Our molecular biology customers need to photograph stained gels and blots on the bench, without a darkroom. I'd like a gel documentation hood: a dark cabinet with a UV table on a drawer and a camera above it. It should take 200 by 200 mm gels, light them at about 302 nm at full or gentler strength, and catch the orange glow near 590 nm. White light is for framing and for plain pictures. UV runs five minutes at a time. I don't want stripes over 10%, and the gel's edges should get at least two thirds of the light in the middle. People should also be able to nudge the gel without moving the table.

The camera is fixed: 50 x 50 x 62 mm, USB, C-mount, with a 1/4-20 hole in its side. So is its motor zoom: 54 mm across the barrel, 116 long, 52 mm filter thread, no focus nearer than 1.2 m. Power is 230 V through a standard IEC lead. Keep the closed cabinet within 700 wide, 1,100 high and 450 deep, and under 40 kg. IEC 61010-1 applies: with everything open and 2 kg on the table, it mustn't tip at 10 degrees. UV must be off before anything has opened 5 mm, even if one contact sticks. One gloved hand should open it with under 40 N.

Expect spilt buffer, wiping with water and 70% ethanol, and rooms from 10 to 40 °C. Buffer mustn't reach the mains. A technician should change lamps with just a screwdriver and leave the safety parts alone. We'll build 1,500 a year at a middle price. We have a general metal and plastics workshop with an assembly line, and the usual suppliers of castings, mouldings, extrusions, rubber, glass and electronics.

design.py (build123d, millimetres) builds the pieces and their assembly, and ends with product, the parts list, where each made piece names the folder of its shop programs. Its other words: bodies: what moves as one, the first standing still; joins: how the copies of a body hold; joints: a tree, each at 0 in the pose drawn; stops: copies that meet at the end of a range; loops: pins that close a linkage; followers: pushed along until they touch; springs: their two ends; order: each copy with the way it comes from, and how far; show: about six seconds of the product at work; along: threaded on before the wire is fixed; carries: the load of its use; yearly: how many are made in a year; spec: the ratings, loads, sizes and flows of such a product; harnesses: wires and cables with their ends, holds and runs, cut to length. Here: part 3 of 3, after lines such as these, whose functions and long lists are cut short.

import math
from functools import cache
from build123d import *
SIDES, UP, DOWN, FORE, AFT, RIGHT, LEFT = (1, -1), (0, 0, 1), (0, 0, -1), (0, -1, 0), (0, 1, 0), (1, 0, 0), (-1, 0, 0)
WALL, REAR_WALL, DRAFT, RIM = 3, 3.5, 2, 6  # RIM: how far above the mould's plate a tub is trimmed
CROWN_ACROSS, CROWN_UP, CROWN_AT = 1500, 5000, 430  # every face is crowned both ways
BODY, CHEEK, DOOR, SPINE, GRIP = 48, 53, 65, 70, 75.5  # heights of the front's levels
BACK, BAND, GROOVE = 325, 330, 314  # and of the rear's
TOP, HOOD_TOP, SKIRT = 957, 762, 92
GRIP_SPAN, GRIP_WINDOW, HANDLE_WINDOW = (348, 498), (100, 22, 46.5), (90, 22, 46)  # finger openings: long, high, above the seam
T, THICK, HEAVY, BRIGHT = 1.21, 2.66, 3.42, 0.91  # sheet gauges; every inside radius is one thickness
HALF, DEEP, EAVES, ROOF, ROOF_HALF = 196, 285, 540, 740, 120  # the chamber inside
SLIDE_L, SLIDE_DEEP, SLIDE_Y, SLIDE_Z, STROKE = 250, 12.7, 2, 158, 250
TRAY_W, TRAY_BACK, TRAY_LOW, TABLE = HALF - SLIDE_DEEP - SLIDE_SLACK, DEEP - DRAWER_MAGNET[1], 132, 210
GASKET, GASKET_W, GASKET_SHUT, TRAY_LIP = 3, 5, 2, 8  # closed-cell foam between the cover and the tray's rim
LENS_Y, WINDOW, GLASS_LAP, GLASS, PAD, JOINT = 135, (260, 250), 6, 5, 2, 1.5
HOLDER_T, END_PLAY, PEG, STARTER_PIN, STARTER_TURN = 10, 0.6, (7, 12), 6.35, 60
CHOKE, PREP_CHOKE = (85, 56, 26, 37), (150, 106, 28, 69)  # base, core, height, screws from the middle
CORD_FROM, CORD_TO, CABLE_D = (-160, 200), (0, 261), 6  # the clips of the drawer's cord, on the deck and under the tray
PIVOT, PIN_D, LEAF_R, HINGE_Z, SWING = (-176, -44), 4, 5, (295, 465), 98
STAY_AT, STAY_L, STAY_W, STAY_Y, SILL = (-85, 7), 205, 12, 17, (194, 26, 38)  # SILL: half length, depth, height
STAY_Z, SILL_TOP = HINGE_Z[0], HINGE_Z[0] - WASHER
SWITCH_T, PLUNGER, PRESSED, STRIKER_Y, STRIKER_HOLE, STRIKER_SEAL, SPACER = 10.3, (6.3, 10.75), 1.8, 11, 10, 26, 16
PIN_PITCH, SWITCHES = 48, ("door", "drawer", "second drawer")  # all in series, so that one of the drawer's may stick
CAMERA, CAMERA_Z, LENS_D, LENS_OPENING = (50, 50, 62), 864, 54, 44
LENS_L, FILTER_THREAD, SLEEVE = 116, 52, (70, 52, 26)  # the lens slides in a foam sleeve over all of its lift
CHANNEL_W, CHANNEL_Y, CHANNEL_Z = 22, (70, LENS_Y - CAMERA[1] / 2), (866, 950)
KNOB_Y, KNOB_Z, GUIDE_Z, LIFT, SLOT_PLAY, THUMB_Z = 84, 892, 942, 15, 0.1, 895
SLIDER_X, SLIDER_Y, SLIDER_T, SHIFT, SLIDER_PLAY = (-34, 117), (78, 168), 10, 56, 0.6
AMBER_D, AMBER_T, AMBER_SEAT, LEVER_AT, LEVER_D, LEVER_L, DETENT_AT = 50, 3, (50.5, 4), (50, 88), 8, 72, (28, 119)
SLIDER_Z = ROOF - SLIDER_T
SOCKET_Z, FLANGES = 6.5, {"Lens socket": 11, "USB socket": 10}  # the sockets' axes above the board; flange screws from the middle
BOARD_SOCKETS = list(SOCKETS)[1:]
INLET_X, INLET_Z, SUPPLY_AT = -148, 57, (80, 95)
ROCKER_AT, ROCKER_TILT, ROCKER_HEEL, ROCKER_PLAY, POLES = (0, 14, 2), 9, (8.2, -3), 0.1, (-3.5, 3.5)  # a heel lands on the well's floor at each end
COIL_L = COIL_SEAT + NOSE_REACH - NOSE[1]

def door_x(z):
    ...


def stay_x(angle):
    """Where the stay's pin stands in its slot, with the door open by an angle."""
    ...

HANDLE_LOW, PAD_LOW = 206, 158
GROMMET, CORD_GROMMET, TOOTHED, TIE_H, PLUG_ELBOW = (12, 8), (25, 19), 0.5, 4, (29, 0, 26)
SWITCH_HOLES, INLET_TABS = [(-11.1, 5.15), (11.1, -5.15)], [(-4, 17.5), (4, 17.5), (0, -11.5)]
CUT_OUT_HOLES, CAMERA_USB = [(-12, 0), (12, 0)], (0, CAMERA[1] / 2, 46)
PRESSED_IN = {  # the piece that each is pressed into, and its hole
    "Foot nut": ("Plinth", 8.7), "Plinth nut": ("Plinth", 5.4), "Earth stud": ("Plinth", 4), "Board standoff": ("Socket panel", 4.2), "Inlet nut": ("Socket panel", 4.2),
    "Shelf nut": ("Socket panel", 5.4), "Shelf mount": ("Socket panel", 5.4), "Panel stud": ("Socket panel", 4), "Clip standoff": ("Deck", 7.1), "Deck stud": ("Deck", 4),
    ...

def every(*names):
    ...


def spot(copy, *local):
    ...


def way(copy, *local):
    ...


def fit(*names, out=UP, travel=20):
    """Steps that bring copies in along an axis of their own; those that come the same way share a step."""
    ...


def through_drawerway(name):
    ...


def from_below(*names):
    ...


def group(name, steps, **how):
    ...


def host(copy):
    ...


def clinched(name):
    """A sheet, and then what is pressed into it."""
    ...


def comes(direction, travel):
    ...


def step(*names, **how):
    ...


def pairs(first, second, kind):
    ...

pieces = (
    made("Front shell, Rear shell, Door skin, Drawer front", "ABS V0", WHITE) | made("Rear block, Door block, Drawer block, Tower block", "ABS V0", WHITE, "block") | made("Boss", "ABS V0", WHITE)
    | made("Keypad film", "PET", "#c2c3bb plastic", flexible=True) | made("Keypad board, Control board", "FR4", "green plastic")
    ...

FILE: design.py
bodies = {
    "frame": every("Plinth"),
    "door": every("Door skin", "Door plate", "Door block", "Door screw", "Door leaf", "Door nut", "Hinge pin", "Stay bracket") + ["Pin clip-1", "Pin clip-2", "Striker-1", "Striker lock-1"],
    "stay": every("Stay", "Stay stud", "Stay nut", "Stay pin") + ["Pivot washer-3", "Pivot washer-4", "Pin clip-3"],
    "drawer": every("Drawer front", "Drawer plate", "Drawer block", "Drawer screw", "Drawer nut", "Drawer rail", "Rail latch", "Rail screw", "Tray", "Tray nut", "Tray stud", "Cover", "Cover screw",
                    "UV glass", "Glass frame", "Glass pad", "Glass joint", "Cover gasket", "Cut-out", "Cut-out screw", "Cut-out nut", "Tray mount", "Cord grommet",
                    "Reflector", "Reflector standoff", "Reflector screw", "Lamp holder", "UV tube", "Starter holder", "Starter", "Choke", "Choke screw",
                    "Terminal block", "Cover washer") + ["Striker-2", "Striker lock-2", "Striker-3", "Striker lock-3", "Cable clip-2", "Clip screw-2", "Earth washer-2", "Earth nut-2"],
    "right rail": ["Middle rail-1"], "left rail": ["Middle rail-2"], **{name + " plunger": [c] for name, c in zip(SWITCHES, every("Plunger"))}, "slider": every("Slider", "Amber glass", "Lever", "Detent"), "ball": every("Ball"),
    "camera": every("Camera channel", "Camera", "Lens", "Close-up lens", "Camera washer", "Thumb screw"), "knob": every("Knob"), "rocker": every("Rocker", "Rocker spring"),
    **{f"pole {k + 1}": [c] for k, c in enumerate(every("Rocker plunger"))},
    **{f"key {k + 1}": [c] for k, c in enumerate(every("Key button"))}}

joins = [[c, host(c), "press"] for c in every(*PRESSED_IN)]  # self-clinching: the sheet flows into a groove that isn't drawn
joins += [[c, f"Frame leaf-{k // 2 + 1}", "press"] for k, c in enumerate(every("Hinge stud"))]
joins += [[wall, other + "-1", "weld"] for wall in every("Right wall", "Left wall") for other in ("Front plate", "Roof", "Back plate")]  # spot welds, like those below
joins += [j for a, b in (("Roof", "Front plate"), ("Roof", "Back plate"), ("Camera arm", "Mast"), ("Door leaf", "Door plate"), ("Drawer plate", "Tray"),
                         ("Sill rail", "Front plate"), ("Jamb plate", "Front plate"), ("Stay bracket", "Door plate"), ("Glass frame", "Cover")) for j in pairs(a, b, "weld")]
joins += [j for a, b in (("Rear block", "Rear shell"), ("Door block", "Door skin"), ("Drawer block", "Drawer front"), ("Tower block", "Front shell"), ("Boss", "Front shell"), ("Keypad film", "Front shell"),
                         ("Glass pad", "Glass frame"), ("Glass joint", "Cover"), ("Glass joint", "UV glass"), ("Cover gasket", "Cover"), ("Amber glass", "Slider"),
                         ("Door seal", "Front plate"), ("Drawer seal", "Front plate"), ("Striker seal", "Front plate"), ("Lens seal", "Roof"),
                         ("Front bead", "Front plate"), ("Rear bead", "Back plate"), ("Floor bead", "Deck")) for j in pairs(a, b, "glue")]
joins += [j for name in BOARD_SOCKETS for j in pairs(name, "Control board", "solder")] + pairs("Key switch", "Keypad board", "solder") + pairs("LED", "Keypad board", "solder")
joins += pairs("Lamp holder", "Reflector", "snap") + pairs("Starter holder", "Tray", "snap") + pairs("Terminal block", "Tray", "snap")
# lever, ball plunger and magnets are screwed in with thread lock

RUNS = {"type": "slide", "at": [0, SLIDE_Y, SLIDE_Z], "axis": list(FORE), "range": [0, STROKE / 2]}
CLICKS = [list(pair) for pair in zip(every("Rocker plunger"), every("Contact blade"))]
joints = [
    {"name": "right rail", "on": "frame", "moves": "right rail", **RUNS, "after": {"drawer": STROKE / 2}}, {"name": "left rail", "on": "frame", "moves": "left rail", **RUNS, "after": {"drawer": STROKE / 2}},
    {"name": "drawer", "on": "right rail", "moves": "drawer", **RUNS, "holds_by": ["Drawer magnet-1", "Tray-1"]},
    {"name": "door", "type": "hinge", "on": "frame", "moves": "door", "at": [*PIVOT, HINGE_Z[0]], "axis": list(DOWN), "range": [0, SWING], "holds_by": ["Door magnet-1", "Door plate-1"]},
    {"name": "stay", "type": "hinge", "on": "door", "moves": "stay", "at": [*STAY_AT, STAY_Z], "axis": list(UP)},
    *[{"name": name + " switch", "type": "slide", "on": "frame", "moves": name + " plunger", "at": spot(c, PLUNGER[0], PLUNGER[1], SWITCH_T / 2), "axis": list(FORE), "range": [PRESSED - 2.2, PRESSED]}
      for name, c in zip(SWITCHES, every("Switch"))],
    {"name": "filter", "type": "slide", "on": "frame", "moves": "slider", "at": [0, LENS_Y, SLIDER_Z], "axis": list(LEFT), "range": [0, SHIFT], "holds_by": ["Ball-1", "Slider guide-1"]},
    {"name": "detent", "type": "slide", "on": "slider", "moves": "ball", "at": spot("Ball-1", 0, 0, 0), "axis": list(UP), "range": [-0.2, 0.6]},
    {"name": "knob", "type": "screw", "on": "frame", "moves": "knob", "at": spot("Knob-1", 0, 0, 0), "axis": list(RIGHT), "pitch": 1, "range": [0, 3000], "comes_out": True},
    {"name": "camera", "type": "slide", "on": "frame", "moves": "camera", "at": [CHANNEL_W, KNOB_Y, KNOB_Z], "axis": list(UP), "range": [0, LIFT], "after": {"knob": 360}, "holds_by": ["Knob-1", "Camera channel-1"]},
    {"name": "power", "type": "hinge", "on": "frame", "moves": "rocker", "at": spot("Inlet-1", *ROCKER_AT), "axis": list(UP), "range": [0, 2 * ROCKER_TILT], "holds_by": CLICKS[0]},
    *[{"name": f"pole {k + 1}", "type": "slide", "on": "rocker", "moves": f"pole {k + 1}", "at": spot(c, 0, 0, 0), "axis": way(c, *UP), "range": [-0.1, 0.5]} for k, c in enumerate(every("Rocker plunger"))],
    *[{"name": f"key {k + 1}", "type": "slide", "on": "frame", "moves": f"key {k + 1}", "at": spot(c, 0, 0, 0), "axis": way(c, *DOWN), "range": [0, 0.25]} for k, c in enumerate(every("Key button"))]]

OFF_THE_SILL = [[0, 80, 0], [-120, 0, -130], [0, -200, 0]]  # back, down and out through the drawerway
COVER_OFF = {"turn": {"at": [0, TRAY_BACK, TABLE - T - GASKET_SHUT], "axis": list(LEFT), "angle": 16}, "path": [[0, 0, 12], [0, -300, 86]]}
order = [
    *clinched("Plinth"), *fit("Foot", out=DOWN), *fit("Foot screw"), *fit("Strap"), *fit("Strap screw", "Earth washer-1"), *fit("Earth nut-1"),
    *group("deck", [*clinched("Deck"), *fit("Lamp socket", "Cabin socket", out=DOWN), *fit("Socket nut", "Earth washer-5"), *fit("Earth nut-5")], **comes(UP, 20)),
    *group("shelf", [
        *clinched("Socket panel"), step("Inlet", "Rocker", "Rocker plunger", "Rocker spring", "Contact blade", **comes(AFT, 40)), *fit("Inlet screw"),
        *group("control", [step("Control board"), *fit(*BOARD_SOCKETS)], path=[[0, -24, 0], [0, 0, 80]]),
        *fit("Board screw", "Supply", "Prep choke", "Earth washer-3", "Earth washer-4", travel=70), step("Lens socket", path=[[0, -6, 0], [0, 0, 60]]),
        *fit("Flange screw", "Supply screw", "Prep screw", "Earth nut-4", travel=70), *fit("Earth nut-3", travel=70)], path=[[0, 40, 0], [0, 0, 8], [0, 200, 0]]), *fit("Panel screw"),
    *group("chamber", [
        *clinched("Front plate"), step("Sill rail", "Jamb plate", **comes(AFT, 40)), *group("right", clinched("Right wall"), **comes(AFT, 40)), *group("left", clinched("Left wall"), **comes(AFT, 40)),
        *group("roof", clinched("Roof"), **comes(UP, 30)), *group("back", clinched("Back plate"), **comes(AFT, 20)), step("Front bead", "Rear bead", in_place="poured"),
        *group("filter", [step("Slider guide"), *group("slider", [step("Slider"), *fit("Amber glass"), step("Detent", "Ball", **comes(DOWN, 12))], **comes(UP, 15))], **comes(DOWN, 660)),
        *fit("Guide screw"), *from_below("White lamp"), *fit("Lamp screw"), *fit("Grommet", "Door magnet", "Drawer magnet"), *fit("Door seal", "Drawer seal", "Striker seal"),
        step("Switch-1", "Plunger-1", path=[[-80, 0, 0], [0, -80, 0]]), step("Switch-2", "Plunger-2", "Switch-3", "Plunger-3", **comes(RIGHT, 20)),
        *from_below("Switch screw-1", "Switch screw-2"), *fit("Switch screw-3", "Switch screw-4", "Switch screw-5", "Switch screw-6")], **comes(UP, 20)),
    *through_drawerway("Deck washer"), *through_drawerway("Deck screw"), step("Floor bead", in_place="poured"), *through_drawerway("Cabin plug"), *fit("Cabinet rail", "Middle rail"), *fit("Cabinet screw"),
    *group("mast", [*clinched("Mast"), *group("arm", clinched("Camera arm"), **comes(AFT, 30))], **comes(FORE, 20)), *through_drawerway("Mast screw"),
    *group("rear cover", [step("Rear shell"), *fit("Rear block", out=LEFT, travel=10)], **comes(AFT, 340)), *fit("Rear screw"), *fit("Lever", "Lens seal", travel=40),
    *group("front cover", [
        step("Front shell"), *fit("Boss", out=DOWN, travel=10), *fit("Tower block", out=LEFT, travel=10),
        *group("keypad", [step("Keypad board"), step("Key switch", "Key button", **comes(way("Boss-1", *UP), 10)), *fit("LED")], **comes(way("Boss-1", *DOWN), 30)),
        *fit("Keypad screw", "Keypad film")], **comes(FORE, 60)),
    *fit("Shell screw", "Tower screw"),
    step("Pivot washer-4", **comes(FORE, 100)),
    *group("door", [
        *clinched("Door plate"), step("Door leaf", **comes(FORE, 20)), step("Stay bracket", **comes(AFT, 20)), step("Pivot washer-1", "Pivot washer-2", **comes(DOWN, 10)),
        *group("lower leaf", [step("Frame leaf-1"), *fit("Hinge stud-1", "Hinge stud-2", out=DOWN)], **comes(LEFT, 60)),
        *group("upper leaf", [step("Frame leaf-2"), *fit("Hinge stud-3", "Hinge stud-4", out=DOWN)], **comes(LEFT, 60)),
        *fit("Hinge pin", travel=12), step("Pin clip-1", "Pin clip-2", **comes(LEFT, 10)), *group("stay", [*clinched("Stay"), *fit("Pivot washer-3")], **comes(DOWN, 15)), *fit("Stay nut"),
        *fit("Striker lock-1"), *fit("Striker-1"), *group("door skin", [step("Door skin"), *fit("Door block", out=LEFT, travel=10)], **comes(FORE, 60)), *fit("Door screw")], **comes(FORE, 80)),
    *through_drawerway("Hinge washer"), *through_drawerway("Hinge nut"), step("Stay pin", path=[[0, 0, 14], *OFF_THE_SILL]), step("Pin clip-3", path=OFF_THE_SILL),
    {"group": "drawer", "steps": [
        *clinched("Tray"), *group("face", clinched("Drawer plate"), **comes(FORE, 20)), *fit("Cord grommet", "Cable clip-2", "Choke", "Cut-out", "Starter holder", "Terminal block", "Earth washer-2", travel=80),
        *fit("Clip screw-2", "Choke screw", "Cut-out screw", "Earth nut-2"), *group("reflector", [step("Reflector"), *fit("Lamp holder")], **comes(UP, 60)), *fit("Reflector screw", travel=60),
        *[step(c, turn={"at": spot(c, 0, 0, 0), "axis": way(c, *UP), "angle": angle}, **comes(UP, 70)) for name, angle in (("Starter", STARTER_TURN), ("UV tube", 90)) for c in every(name)],
        *fit("Striker lock-2", "Striker lock-3"), *fit("Striker-2", "Striker-3"), *fit("Drawer rail", "Rail latch", out=DOWN), *fit("Rail screw"),
        *group("drawer front", [step("Drawer front"), *fit("Drawer block", out=LEFT, travel=10)], **comes(FORE, 30)), *fit("Drawer screw"),
        *group("cover", [step("Cover"), *fit("Glass frame", out=DOWN, travel=25), *fit("Cover gasket", out=DOWN, travel=25),
                         *fit("Glass pad"), *fit("UV glass"), step("Glass joint", in_place="poured")], **COVER_OFF),
        *fit("Cover washer"), *fit("Cover screw")]},
    # the cord is plugged and clipped through the doorway once the drawer hangs on its slides, before it is pushed home
    *through_drawerway("Lamp plug"), *through_drawerway("Cable clip-1"), *through_drawerway("Clip screw-1"), {"put": ["@drawer"], **comes(FORE, 360)},
    step("Camera channel", path=[[6, 0, 0], [0, 80, 0]]), *fit("Knob"),
    *group("camera", [step("Camera"), *fit("Lens", out=DOWN), *fit("Close-up lens", out=DOWN)], path=[[0, 0, SLEEVE[2] - 1], [0, 80, 0]]),
    *[step(name, path=[[0, -55, 0], [-80, 0, 0]]) for name in ("Camera washer", "Thumb screw")]]


# ---- Wiring
def end(copy, by, local, out, **more):
    return {"on": copy, "by": by, "at": spot(copy, *local), "out": way(copy, *out), **more}


def entries(copy, by, local, out, row, pitch):
    """A row of wire entries."""
    return end(copy, by, local, out, row=way(copy, *row), pitch=pitch)


def forks(**ways):
    """The supply's screw terminals, counted from the +V end."""
    pins = {net: spot("Supply-1", 31, -18.7 + 7.62 * k, 15) for net, k in ways.items()}
    return {"on": "Supply-1", "by": "fork", "at": [sum(v) / len(pins) for v in zip(*pins.values())], "out": list(LEFT), "row": list(UP), "pins": pins}


def tied(mount, r=2.5, **more):
    """A cable tie round a bundle of radius r and its mount."""
    return {"tie": mount, "at": spot(mount, 0, 0, TIE_H + r), "along": way(mount, *RIGHT), **more}


def ring(stud):
    return end(stud, "ring M4", (0, 0, T + TOOTHED), RIGHT, row=way(stud, *UP))


def cups(socket):
    return entries(socket, "solder", (0, 0, -9), DOWN, RIGHT, 3 if "Lamp" in socket else 1.6)


def plugged(name, by):
    return end(name + " plug-1", by, PLUG_ELBOW, RIGHT, drawn=name + " plug-1") | {"on": name + " socket-1"}


BROWN, BLUE, EARTH = (f"0.75 mm2 flex {colour}" for colour in ("brown", "blue", "green-yellow"))
mains = {
    "name": "Mains", "after": "Earth nut-3",
    "ends": {**{tab: end("Inlet-1", "spade 4.8", (*p, -28), DOWN) for tab, p in zip(("neutral", "live", "earth"), INLET_TABS)}, "supply": forks(PE=2, N=3, L=4),
             "stud": ring("Panel stud-1"), "relays": {"board": "Control board-1", "ref": "J2"}, "choke": entries("Prep choke-1", "spring", (PREP_CHOKE[1] / 2, 0, 14), RIGHT, AFT, 6)},
    "holds": {"inlet": {"at": [INLET_X + 12, 212, 50], "along": list(FORE)}, "rear": tied("Shelf mount-1", 3), "front": tied("Shelf mount-2", 3)},
    "runs": [*[[tab, 50, "inlet"] for tab in ("neutral", "live")], ["earth", 55, "stud"], ["stud", 60, "inlet", 60, "rear", 95, "front"], {"via": ["front", 105, "supply"], "cover": "sleeve"},
             ["front", 100, "relays"], ["front", 70, "choke"]],
    "wires": [["L", "live.1", "supply.L", BROWN, 0.7], ["L", "supply.L", "relays.1", BROWN, 0.45], ["N", "neutral.1", "supply.N", BLUE, 0.7], ["N", "supply.N", "relays.9", BLUE, 0.45],
              ["L_ON", "relays.3", "choke.1", BROWN, 0.25], ["L_UV", "choke.2", "relays.5", BROWN, 0.25], ["PE", "earth.1", "stud.1", EARTH], ["PE", "stud.1", "supply.PE", EARTH]]}
low_voltage = {
    "name": "12 V", "after": "Earth nut-3", "ends": {"supply": forks(plus=0, minus=1), "board": {"board": "Control board-1", "ref": "J1"}},
    "runs": [{"via": ["supply", 100, "board"], "cover": "sleeve"}], "wires": [["+12V", "supply.plus", "board.1", "AWG22 red", 1.2], ["GND", "supply.minus", "board.2", "AWG22 black", 1.2]]}
MOTORS = ("ZOOM", "FOCUS", "IRIS")
LENS_NETS = [motor + side for motor in MOTORS for side in "12"]
lens_feed = {
    "name": "Lens feed", "after": "Earth nut-3", "ends": {"board": {"board": "Control board-1", "ref": "J4"}, "socket": entries("Lens socket-1", "solder", (0, -10, SOCKET_Z), FORE, RIGHT, 1.5)},
    "runs": [["board", 60, "socket"]], "wires": [[net, f"board.{k}", f"socket.{k}", "AWG26 grey", 0.1] for k, net in enumerate(LENS_NETS, 1)]}
lamp_feed = {  # this and the cabin's feed are long enough for the shelf to be drawn out
    "name": "Lamp feed", "after": "@deck",
    "ends": {"socket": cups("Lamp socket-1"), "relays": {"board": "Control board-1", "ref": "J11"}, "deck": ring("Deck stud-1"), "plinth": ring("Earth stud-1"), "shelf": ring("Panel stud-2")},
    "runs": [{"via": ["socket", 170, [-50, 200, 78], "relays"], "cover": "sleeve"}, ["socket", 95, "deck"], ["deck", 100, "plinth"], ["plinth", 170, [-190, 160, 70], "shelf"]],
    "wires": [["L_UV", "relays.1", "socket.1", BROWN, 0.45], ["N_UV", "relays.3", "socket.2", BLUE, 0.45],
              *[["PE", a, b, EARTH] for a, b in (("shelf.1", "plinth.1"), ("plinth.1", "deck.1"), ("deck.1", "socket.3"))]]}
CABIN_NETS, COLOURS = ("+5V", "SDA", "SCL", "COIL", "GND", "+12V", "+12V", "LAMP"), ("red", "white", "green", "yellow", "black", "orange", "orange", "blue")  # no supply beside COIL
cabin_feed = {
    "name": "Cabin feed", "after": "@deck", "ends": {"socket": cups("Cabin socket-1"), "board": {"board": "Control board-1", "ref": "J3"}},
    "runs": [{"via": ["socket", 185, [135, 195, 68], "board"], "cover": "braid"}],
    "wires": [[net, f"board.{k}", f"socket.{k}", "AWG24 " + colour, 0.6] for k, (net, colour) in enumerate(zip(CABIN_NETS, COLOURS), 1)]}
cord = {
    "name": "Drawer cord", "after": "Clip screw-2",
    "ends": {"plug": plugged("Lamp", "M12 power 3") | {"after": "Lamp plug-1"}, "block": entries("Terminal block-1", "spring", (0, 9, 7), AFT, RIGHT, 6)},
    "holds": {c: {"by": c, "at": spot(c, 0, 0, CABLE_D / 2 + 1.2), "along": way(c, *AFT), "after": c} for c in every("Cable clip")},
    "runs": [["plug", 70, "Cable clip-1", 285, [-112, 150, 115], "Cable clip-2", 115, spot("Cord grommet-1", 0, 0, 0), "block"]],
    "cables": [{"kind": "3x0.75 PUR chain cable", "d": CABLE_D, "from": "plug", "to": "block",
                "cores": [["L_UV", "1", "1", "brown", 0.45], ["N_UV", "2", "2", "blue", 0.45], ["PE", "3", "3", "green-yellow", 0]]}]}
lamps = {"name": "UV lamps", "after": "Earth nut-2",
         "ends": {"feed": entries("Terminal block-1", "spring", (0, -9, 7), FORE, RIGHT, 6), "stud": ring("Tray stud-1"), "cut-out": entries("Cut-out-1", "flag", (0, 0, 18), RIGHT, AFT, 10)},
         "holds": {c: tied(c) for c in every("Tray mount")}, "runs": [["feed", 50, "Tray mount-1", 142, "Tray mount-2"], ["Tray mount-1", 80, "stud"], ["Tray mount-1", 135, "cut-out"]],
         "wires": [["PE", "feed.3", "stud.1", EARTH], ["L_UV", "feed.1", "cut-out.1", "0.5 mm2 brown", 0.45]]}
for bay, choke in enumerate(every("Choke")):  # a choke feeds two tubes in series, each bridged by a starter
    front_right, front_left, rear_right, rear_left = holders = every("Lamp holder")[4 * bay:4 * bay + 4]
    right_starter, left_starter = starters = every("Starter holder")[2 * bay:2 * bay + 2]
    lamps["ends"][choke] = entries(choke, "spring", (CHOKE[1] / 2, 0, 14), RIGHT, AFT, 6)
    lamps["ends"] |= {c: entries(c, "spring", (0, 0, -BRIGHT - 4), DOWN, AFT, 5) for c in holders}
    lamps["ends"] |= {c: entries(c, "spring", (-s * 10.5, 0, 5), (-s, 0, 0), AFT, 6) for c, s in zip(starters, SIDES)}
    for k, branch in enumerate(every("Tray mount")[2 * bay + 2:2 * bay + 4]):
        lamps["runs"] += [[f"Tray mount-{k + 1}", 52 if bay == 1 else 115, branch], [branch, 45, starters[k]], *[[branch, 75, c] for c in holders[k::2]]]
    lamps["runs"].append(["Tray mount-1", 148 - 42 * bay, choke])
    links = [(choke, 2, front_right, 1), (front_right, 2, right_starter, 1), (right_starter, 2, front_left, 2),
             (front_left, 1, rear_left, 1), (rear_left, 2, left_starter, 1), (left_starter, 2, rear_right, 2)]
    lamps["wires"] += [["L_COOL", f"Choke-{bay}.1" if bay else "cut-out.2", choke + ".1", "0.5 mm2 brown", 0.45], ["N_UV", rear_right + ".1", "feed.2", "0.5 mm2 blue", 0.15],
                       *[[f"UV{bay + 1}{k + 1}", f"{a}.{i}", f"{b}.{j}", "0.5 mm2 white", 0.15] for k, (a, i, b, j) in enumerate(links)]]
cabin = {
    "name": "Cabin", "after": "Cabin plug-1",
    "ends": {"plug": plugged("Cabin", "M12 8"), "keypad": {"board": "Keypad board-1", "ref": "J1", "fitted_in_place": True},
             **{name + " open": end(c, "spade 4.8", (18, -1.5, SWITCH_T / 2), RIGHT) for name, c in zip(SWITCHES, every("Switch"))},
             "door common": end("Switch-1", "spade 4.8", (-9, -12, SWITCH_T / 2), FORE),
             **{name: end(c, "JST PH 2", (90, 0, 8.5), RIGHT, row=way(c, *AFT)) for name, c in zip(("right lamp", "left lamp"), every("White lamp"))}},
    "holds": {**{name: tied(c) for name, c in zip(("low", "middle", "high", "door", "drawer", "right", "left"), every("Wall mount", "Back mount"))},
              "outside": {"at": spot("Grommet-1", 0, 0, -12), "along": list(RIGHT)}},
    "runs": [{"via": ["plug", 155, [HALF - 4, DEEP - 20, TRAY_LOW], "low", 147, "middle", 127, "high"], "cover": "braid"}, {"via": ["middle", 145, "door", 100, spot("Grommet-1", 0, 0, 0), "outside"], "cover": "braid"},
             ["door", 150, "door common"], ["door", 145, "door open"], ["outside", 125, "keypad"],
             ["outside", 145, "drawer", 250, [206, 38, 128], "second drawer open"], ["drawer", 100, "drawer open"],
             ["high", 95, "right lamp"], ["high", 100, "right", 263, "left", 80, "left lamp"]],
    "wires": [["LOOP", "second drawer open.1", "door common.1", "AWG22 yellow", 0.1], *[[CABIN_NETS[pin - 1], f"plug.{pin}", to, f"AWG{size} {COLOURS[pin - 1]}", 0.25] for pin, to, size in (
        (1, "keypad.1", 26), (5, "keypad.2", 26), (2, "keypad.3", 26), (3, "keypad.4", 26), (6, "drawer open.1", 22), (4, "door open.1", 22),
        (7, "right lamp.1", 26), (7, "left lamp.1", 26), (8, "right lamp.2", 26), (8, "left lamp.2", 26))]]}
bridge = {  # it joins the common tabs of the drawer's two switches
    "name": "Drawer bridge", "after": "Cabin plug-1", "ends": {c: end(c, "spade 4.8", (-9, -12, SWITCH_T / 2), FORE) for c in every("Switch")[1:]},
    "runs": [["Switch-2", 35, "Switch-3"]], "wires": [["DRAWER_LOOP", "Switch-2.1", "Switch-3.1", "AWG22 yellow", 0.1]]}


def down_the_groove(name, unit, plug, x, long, kind, d, amps):
    """A unit's own lead, which runs down the groove of the rear shell."""
    groove = [[x, GROOVE - RIM + d - (z - CROWN_AT) ** 2 / 2 / CROWN_UP, z] for z in range(720, 100, -145)]
    return {"name": name, "ends": {"unit": unit, "socket": plug},
            "runs": [["unit", long, [x, GROOVE - 20, HOOD_TOP + 25], *groove, "socket"]], "cables": [{"kind": kind, "d": d, "from": "unit", "to": "socket", "amps": amps}]}


harnesses = [mains, low_voltage, lens_feed, lamp_feed, cabin_feed, cord, lamps, cabin, bridge,
             down_the_groove("Lens lead", end("Lens-1", "lead", (8, 35, -60), AFT), end("Lens socket-1", "push-pull 6", (0, 4, SOCKET_Z), AFT), 6, 940, "6-core lens cable", 4, 0.1),
             down_the_groove("Camera lead", end("Camera-1", "lead", (-8, CAMERA[1] / 2, 30), AFT), end("Camera socket-1", "barrel", (0, 7, SOCKET_Z), AFT), -6, 995, "DC power cable", 3.5, 0.25),
             down_the_groove("Picture cable", end("Camera-1", "USB-B", CAMERA_USB, AFT, row=list(RIGHT)), {"by": "open", "at": [0, 380, 4], "out": list(FORE)}, 0, 1012, "USB cable", 4, 0.1)]  # on to the computer


# ---- Routine work: joint value against the force of the hand
def act(name, joint, grip, where, by, curve):
    return {"act": name, "joint": joint, "from": curve[0][0], "to": curve[-1][0], "grip": grip, "at": list(where), "hold": "Plinth-1", "by": by, "curve": curve, "source": "worked"}


HANDLE, DRAWER_FACE = (0, -HANDLE_WINDOW[2] - HANDLE_WINDOW[1] / 2, HANDLE_LOW + 11), (0, 4 - SPINE, 235)
DOOR_GRIP = door_x(sum(GRIP_SPAN) / 2) - 4, -GRIP_WINDOW[2] - GRIP_WINDOW[1] / 2, sum(GRIP_SPAN) / 2
DOOR_FACE = 165, 9 - GRIP, sum(GRIP_SPAN) / 2
DRAWER_DRAG, DOOR_DRAG = ["Drawer magnet-1", ["Drawer plate-1", "Drawer seal-1"], "grease"], ["Door magnet-1", ["Door plate-1", "Door seal-1"]]

acts = [
    act("switch on", "power", "Rocker-1", spot("Rocker-1", 7, 0, 3), every("Rocker spring") + CLICKS, [[0, 5], [7, 3.7], [11, -0.8], [2 * ROCKER_TILT, -2]]),
    act("drawer", "drawer", "Drawer front-1", HANDLE, DRAWER_DRAG, [[0, 28], [1, 11], [3, 7], [10, 4], [STROKE / 2, 4]]),
    act("draw out the slides' second stage", "right rail", "Drawer front-1", HANDLE, ["grease"], [[0, 4], [STROKE / 2, 4]]),
    act("push the drawer home", "drawer", "Drawer front-1", DRAWER_FACE, DRAWER_DRAG, [[STROKE / 2, 4], [10, 4], [3, 1], [1, -3], [0, -20]]),
    act("door", "door", "Door skin-1", DOOR_GRIP, DOOR_DRAG, [[0, 22], [0.2, 6], [1, 2], [2.5, 0.1], [SWING, 0.1]]),
    act("shut the door", "door", "Door skin-1", DOOR_FACE, DOOR_DRAG, [[SWING, 0.1], [2.5, 0.1], [1, -1], [0.2, -5], [0, -21]]),
    act("shift the filter", "filter", "Lever-1", spot("Lever-1", 0, 0, LEVER_L - 15), [["Ball-1", "Slider guide-1"], "the ball plunger's spring"], [[0, 6], [1, 3], [SHIFT - 1, 3], [SHIFT, -2]]),
    act("loosen the camera's clamp", "knob", "Knob-1", spot("Knob-1", 15, 0, 10), [["Knob-1", "Camera channel-1"]], [[0, 600], [30, 20], [360, 10]]),
    act("key press", "key 1", "Key button-1", spot("Key button-1", 0, 0, 9.5), ["the switch's snap dome", "the embossed film"], [[0, 0], [0.15, 3.6], [0.2, 2.8], [0.25, 4]])]  # the finger presses the film, and the film the button after 0.3

product = {
    "name": "Gel documentation hood with UV transilluminator drawer", "yearly": 1500, "pieces": pieces, "bodies": bodies, "joins": joins, "joints": joints,
    "stops": [{"joint": "drawer", "at": 0, "between": ["Tray-1", "Drawer magnet-1"]}, {"joint": "drawer", "at": STROKE / 2, "between": ["Rail latch-1", "Middle rail-1"]},
              {"joint": "right rail", "at": STROKE / 2, "between": ["Middle rail-1", "Cabinet rail-1"]}, {"joint": "door", "at": 0, "between": ["Door plate-1", "Door magnet-1"]},
              {"joint": "door", "at": SWING, "between": ["Stay pin-1", "Sill rail-1"]}, *[{"joint": "filter", "at": x, "between": ["Lever-1", "Roof-1"]} for x in (0, SHIFT)],
              {"joint": "camera", "at": 0, "between": ["Camera channel-1", "Knob-1"]}, {"joint": "camera", "at": LIFT, "between": ["Camera channel-1", "Guide stud-1"]},
              *[{"joint": "power", "at": angle, "between": ["Rocker-1", "Inlet-1"]} for angle in (0, 2 * ROCKER_TILT)]],
    "loops": [{"between": ["frame", "stay"], "type": "slot", "at": [stay_x(0), STAY_Y, STAY_Z], "axis": list(UP), "along": list(RIGHT)}],
    "followers": [*[{"joint": name + " switch", "between": [f"Plunger-{k + 1}", f"Striker-{k + 1}"], "toward": 1} for k, name in enumerate(SWITCHES)],
                  {"joint": "detent", "between": ["Ball-1", "Slider guide-1"], "toward": -1}, *[{"joint": f"pole {k + 1}", "between": pair, "toward": -1} for k, pair in enumerate(CLICKS)]],
    "springs": [{"copy": c, "from": ["rocker", spot(c, 0, 0, COIL_L)], "to": [f"pole {k + 1}", spot(c, 0, 0, 0)]} for k, c in enumerate(every("Rocker spring"))],
    "order": order, "harnesses": harnesses,
    "show": [{"move": {"power": 2 * ROCKER_TILT}, "seconds": 0.3}, *[{"move": dict.fromkeys(("drawer", "right rail", "left rail"), out), "seconds": 1.1} for out in (STROKE / 2, 0)], {"move": {"door": 95}, "seconds": 1.2},
             {"move": {"door": 0}, "seconds": 1}, {"move": {"filter": SHIFT}, "seconds": 0.4}, {"move": {"filter": 0}, "seconds": 0.4}, {"move": {"key 1": 0.25}, "seconds": 0.2}, {"light": True, "seconds": 1}],
    "carries": [{"on": ["UV glass-1"], "newtons": 20}],
    "spec": {"size": [600, None, 960], "grams": 32000, "volts": 230, "watts": 85, "mates": [["Camera-1", "C-mount female"], ["Lens-1", "C-mount male"]],
             "wetted": ["UV glass-1", "Glass joint-1", "Cover-1"], "meets": ["water", "ethanol"], "range_c": [10, 40], "acts": acts},
}
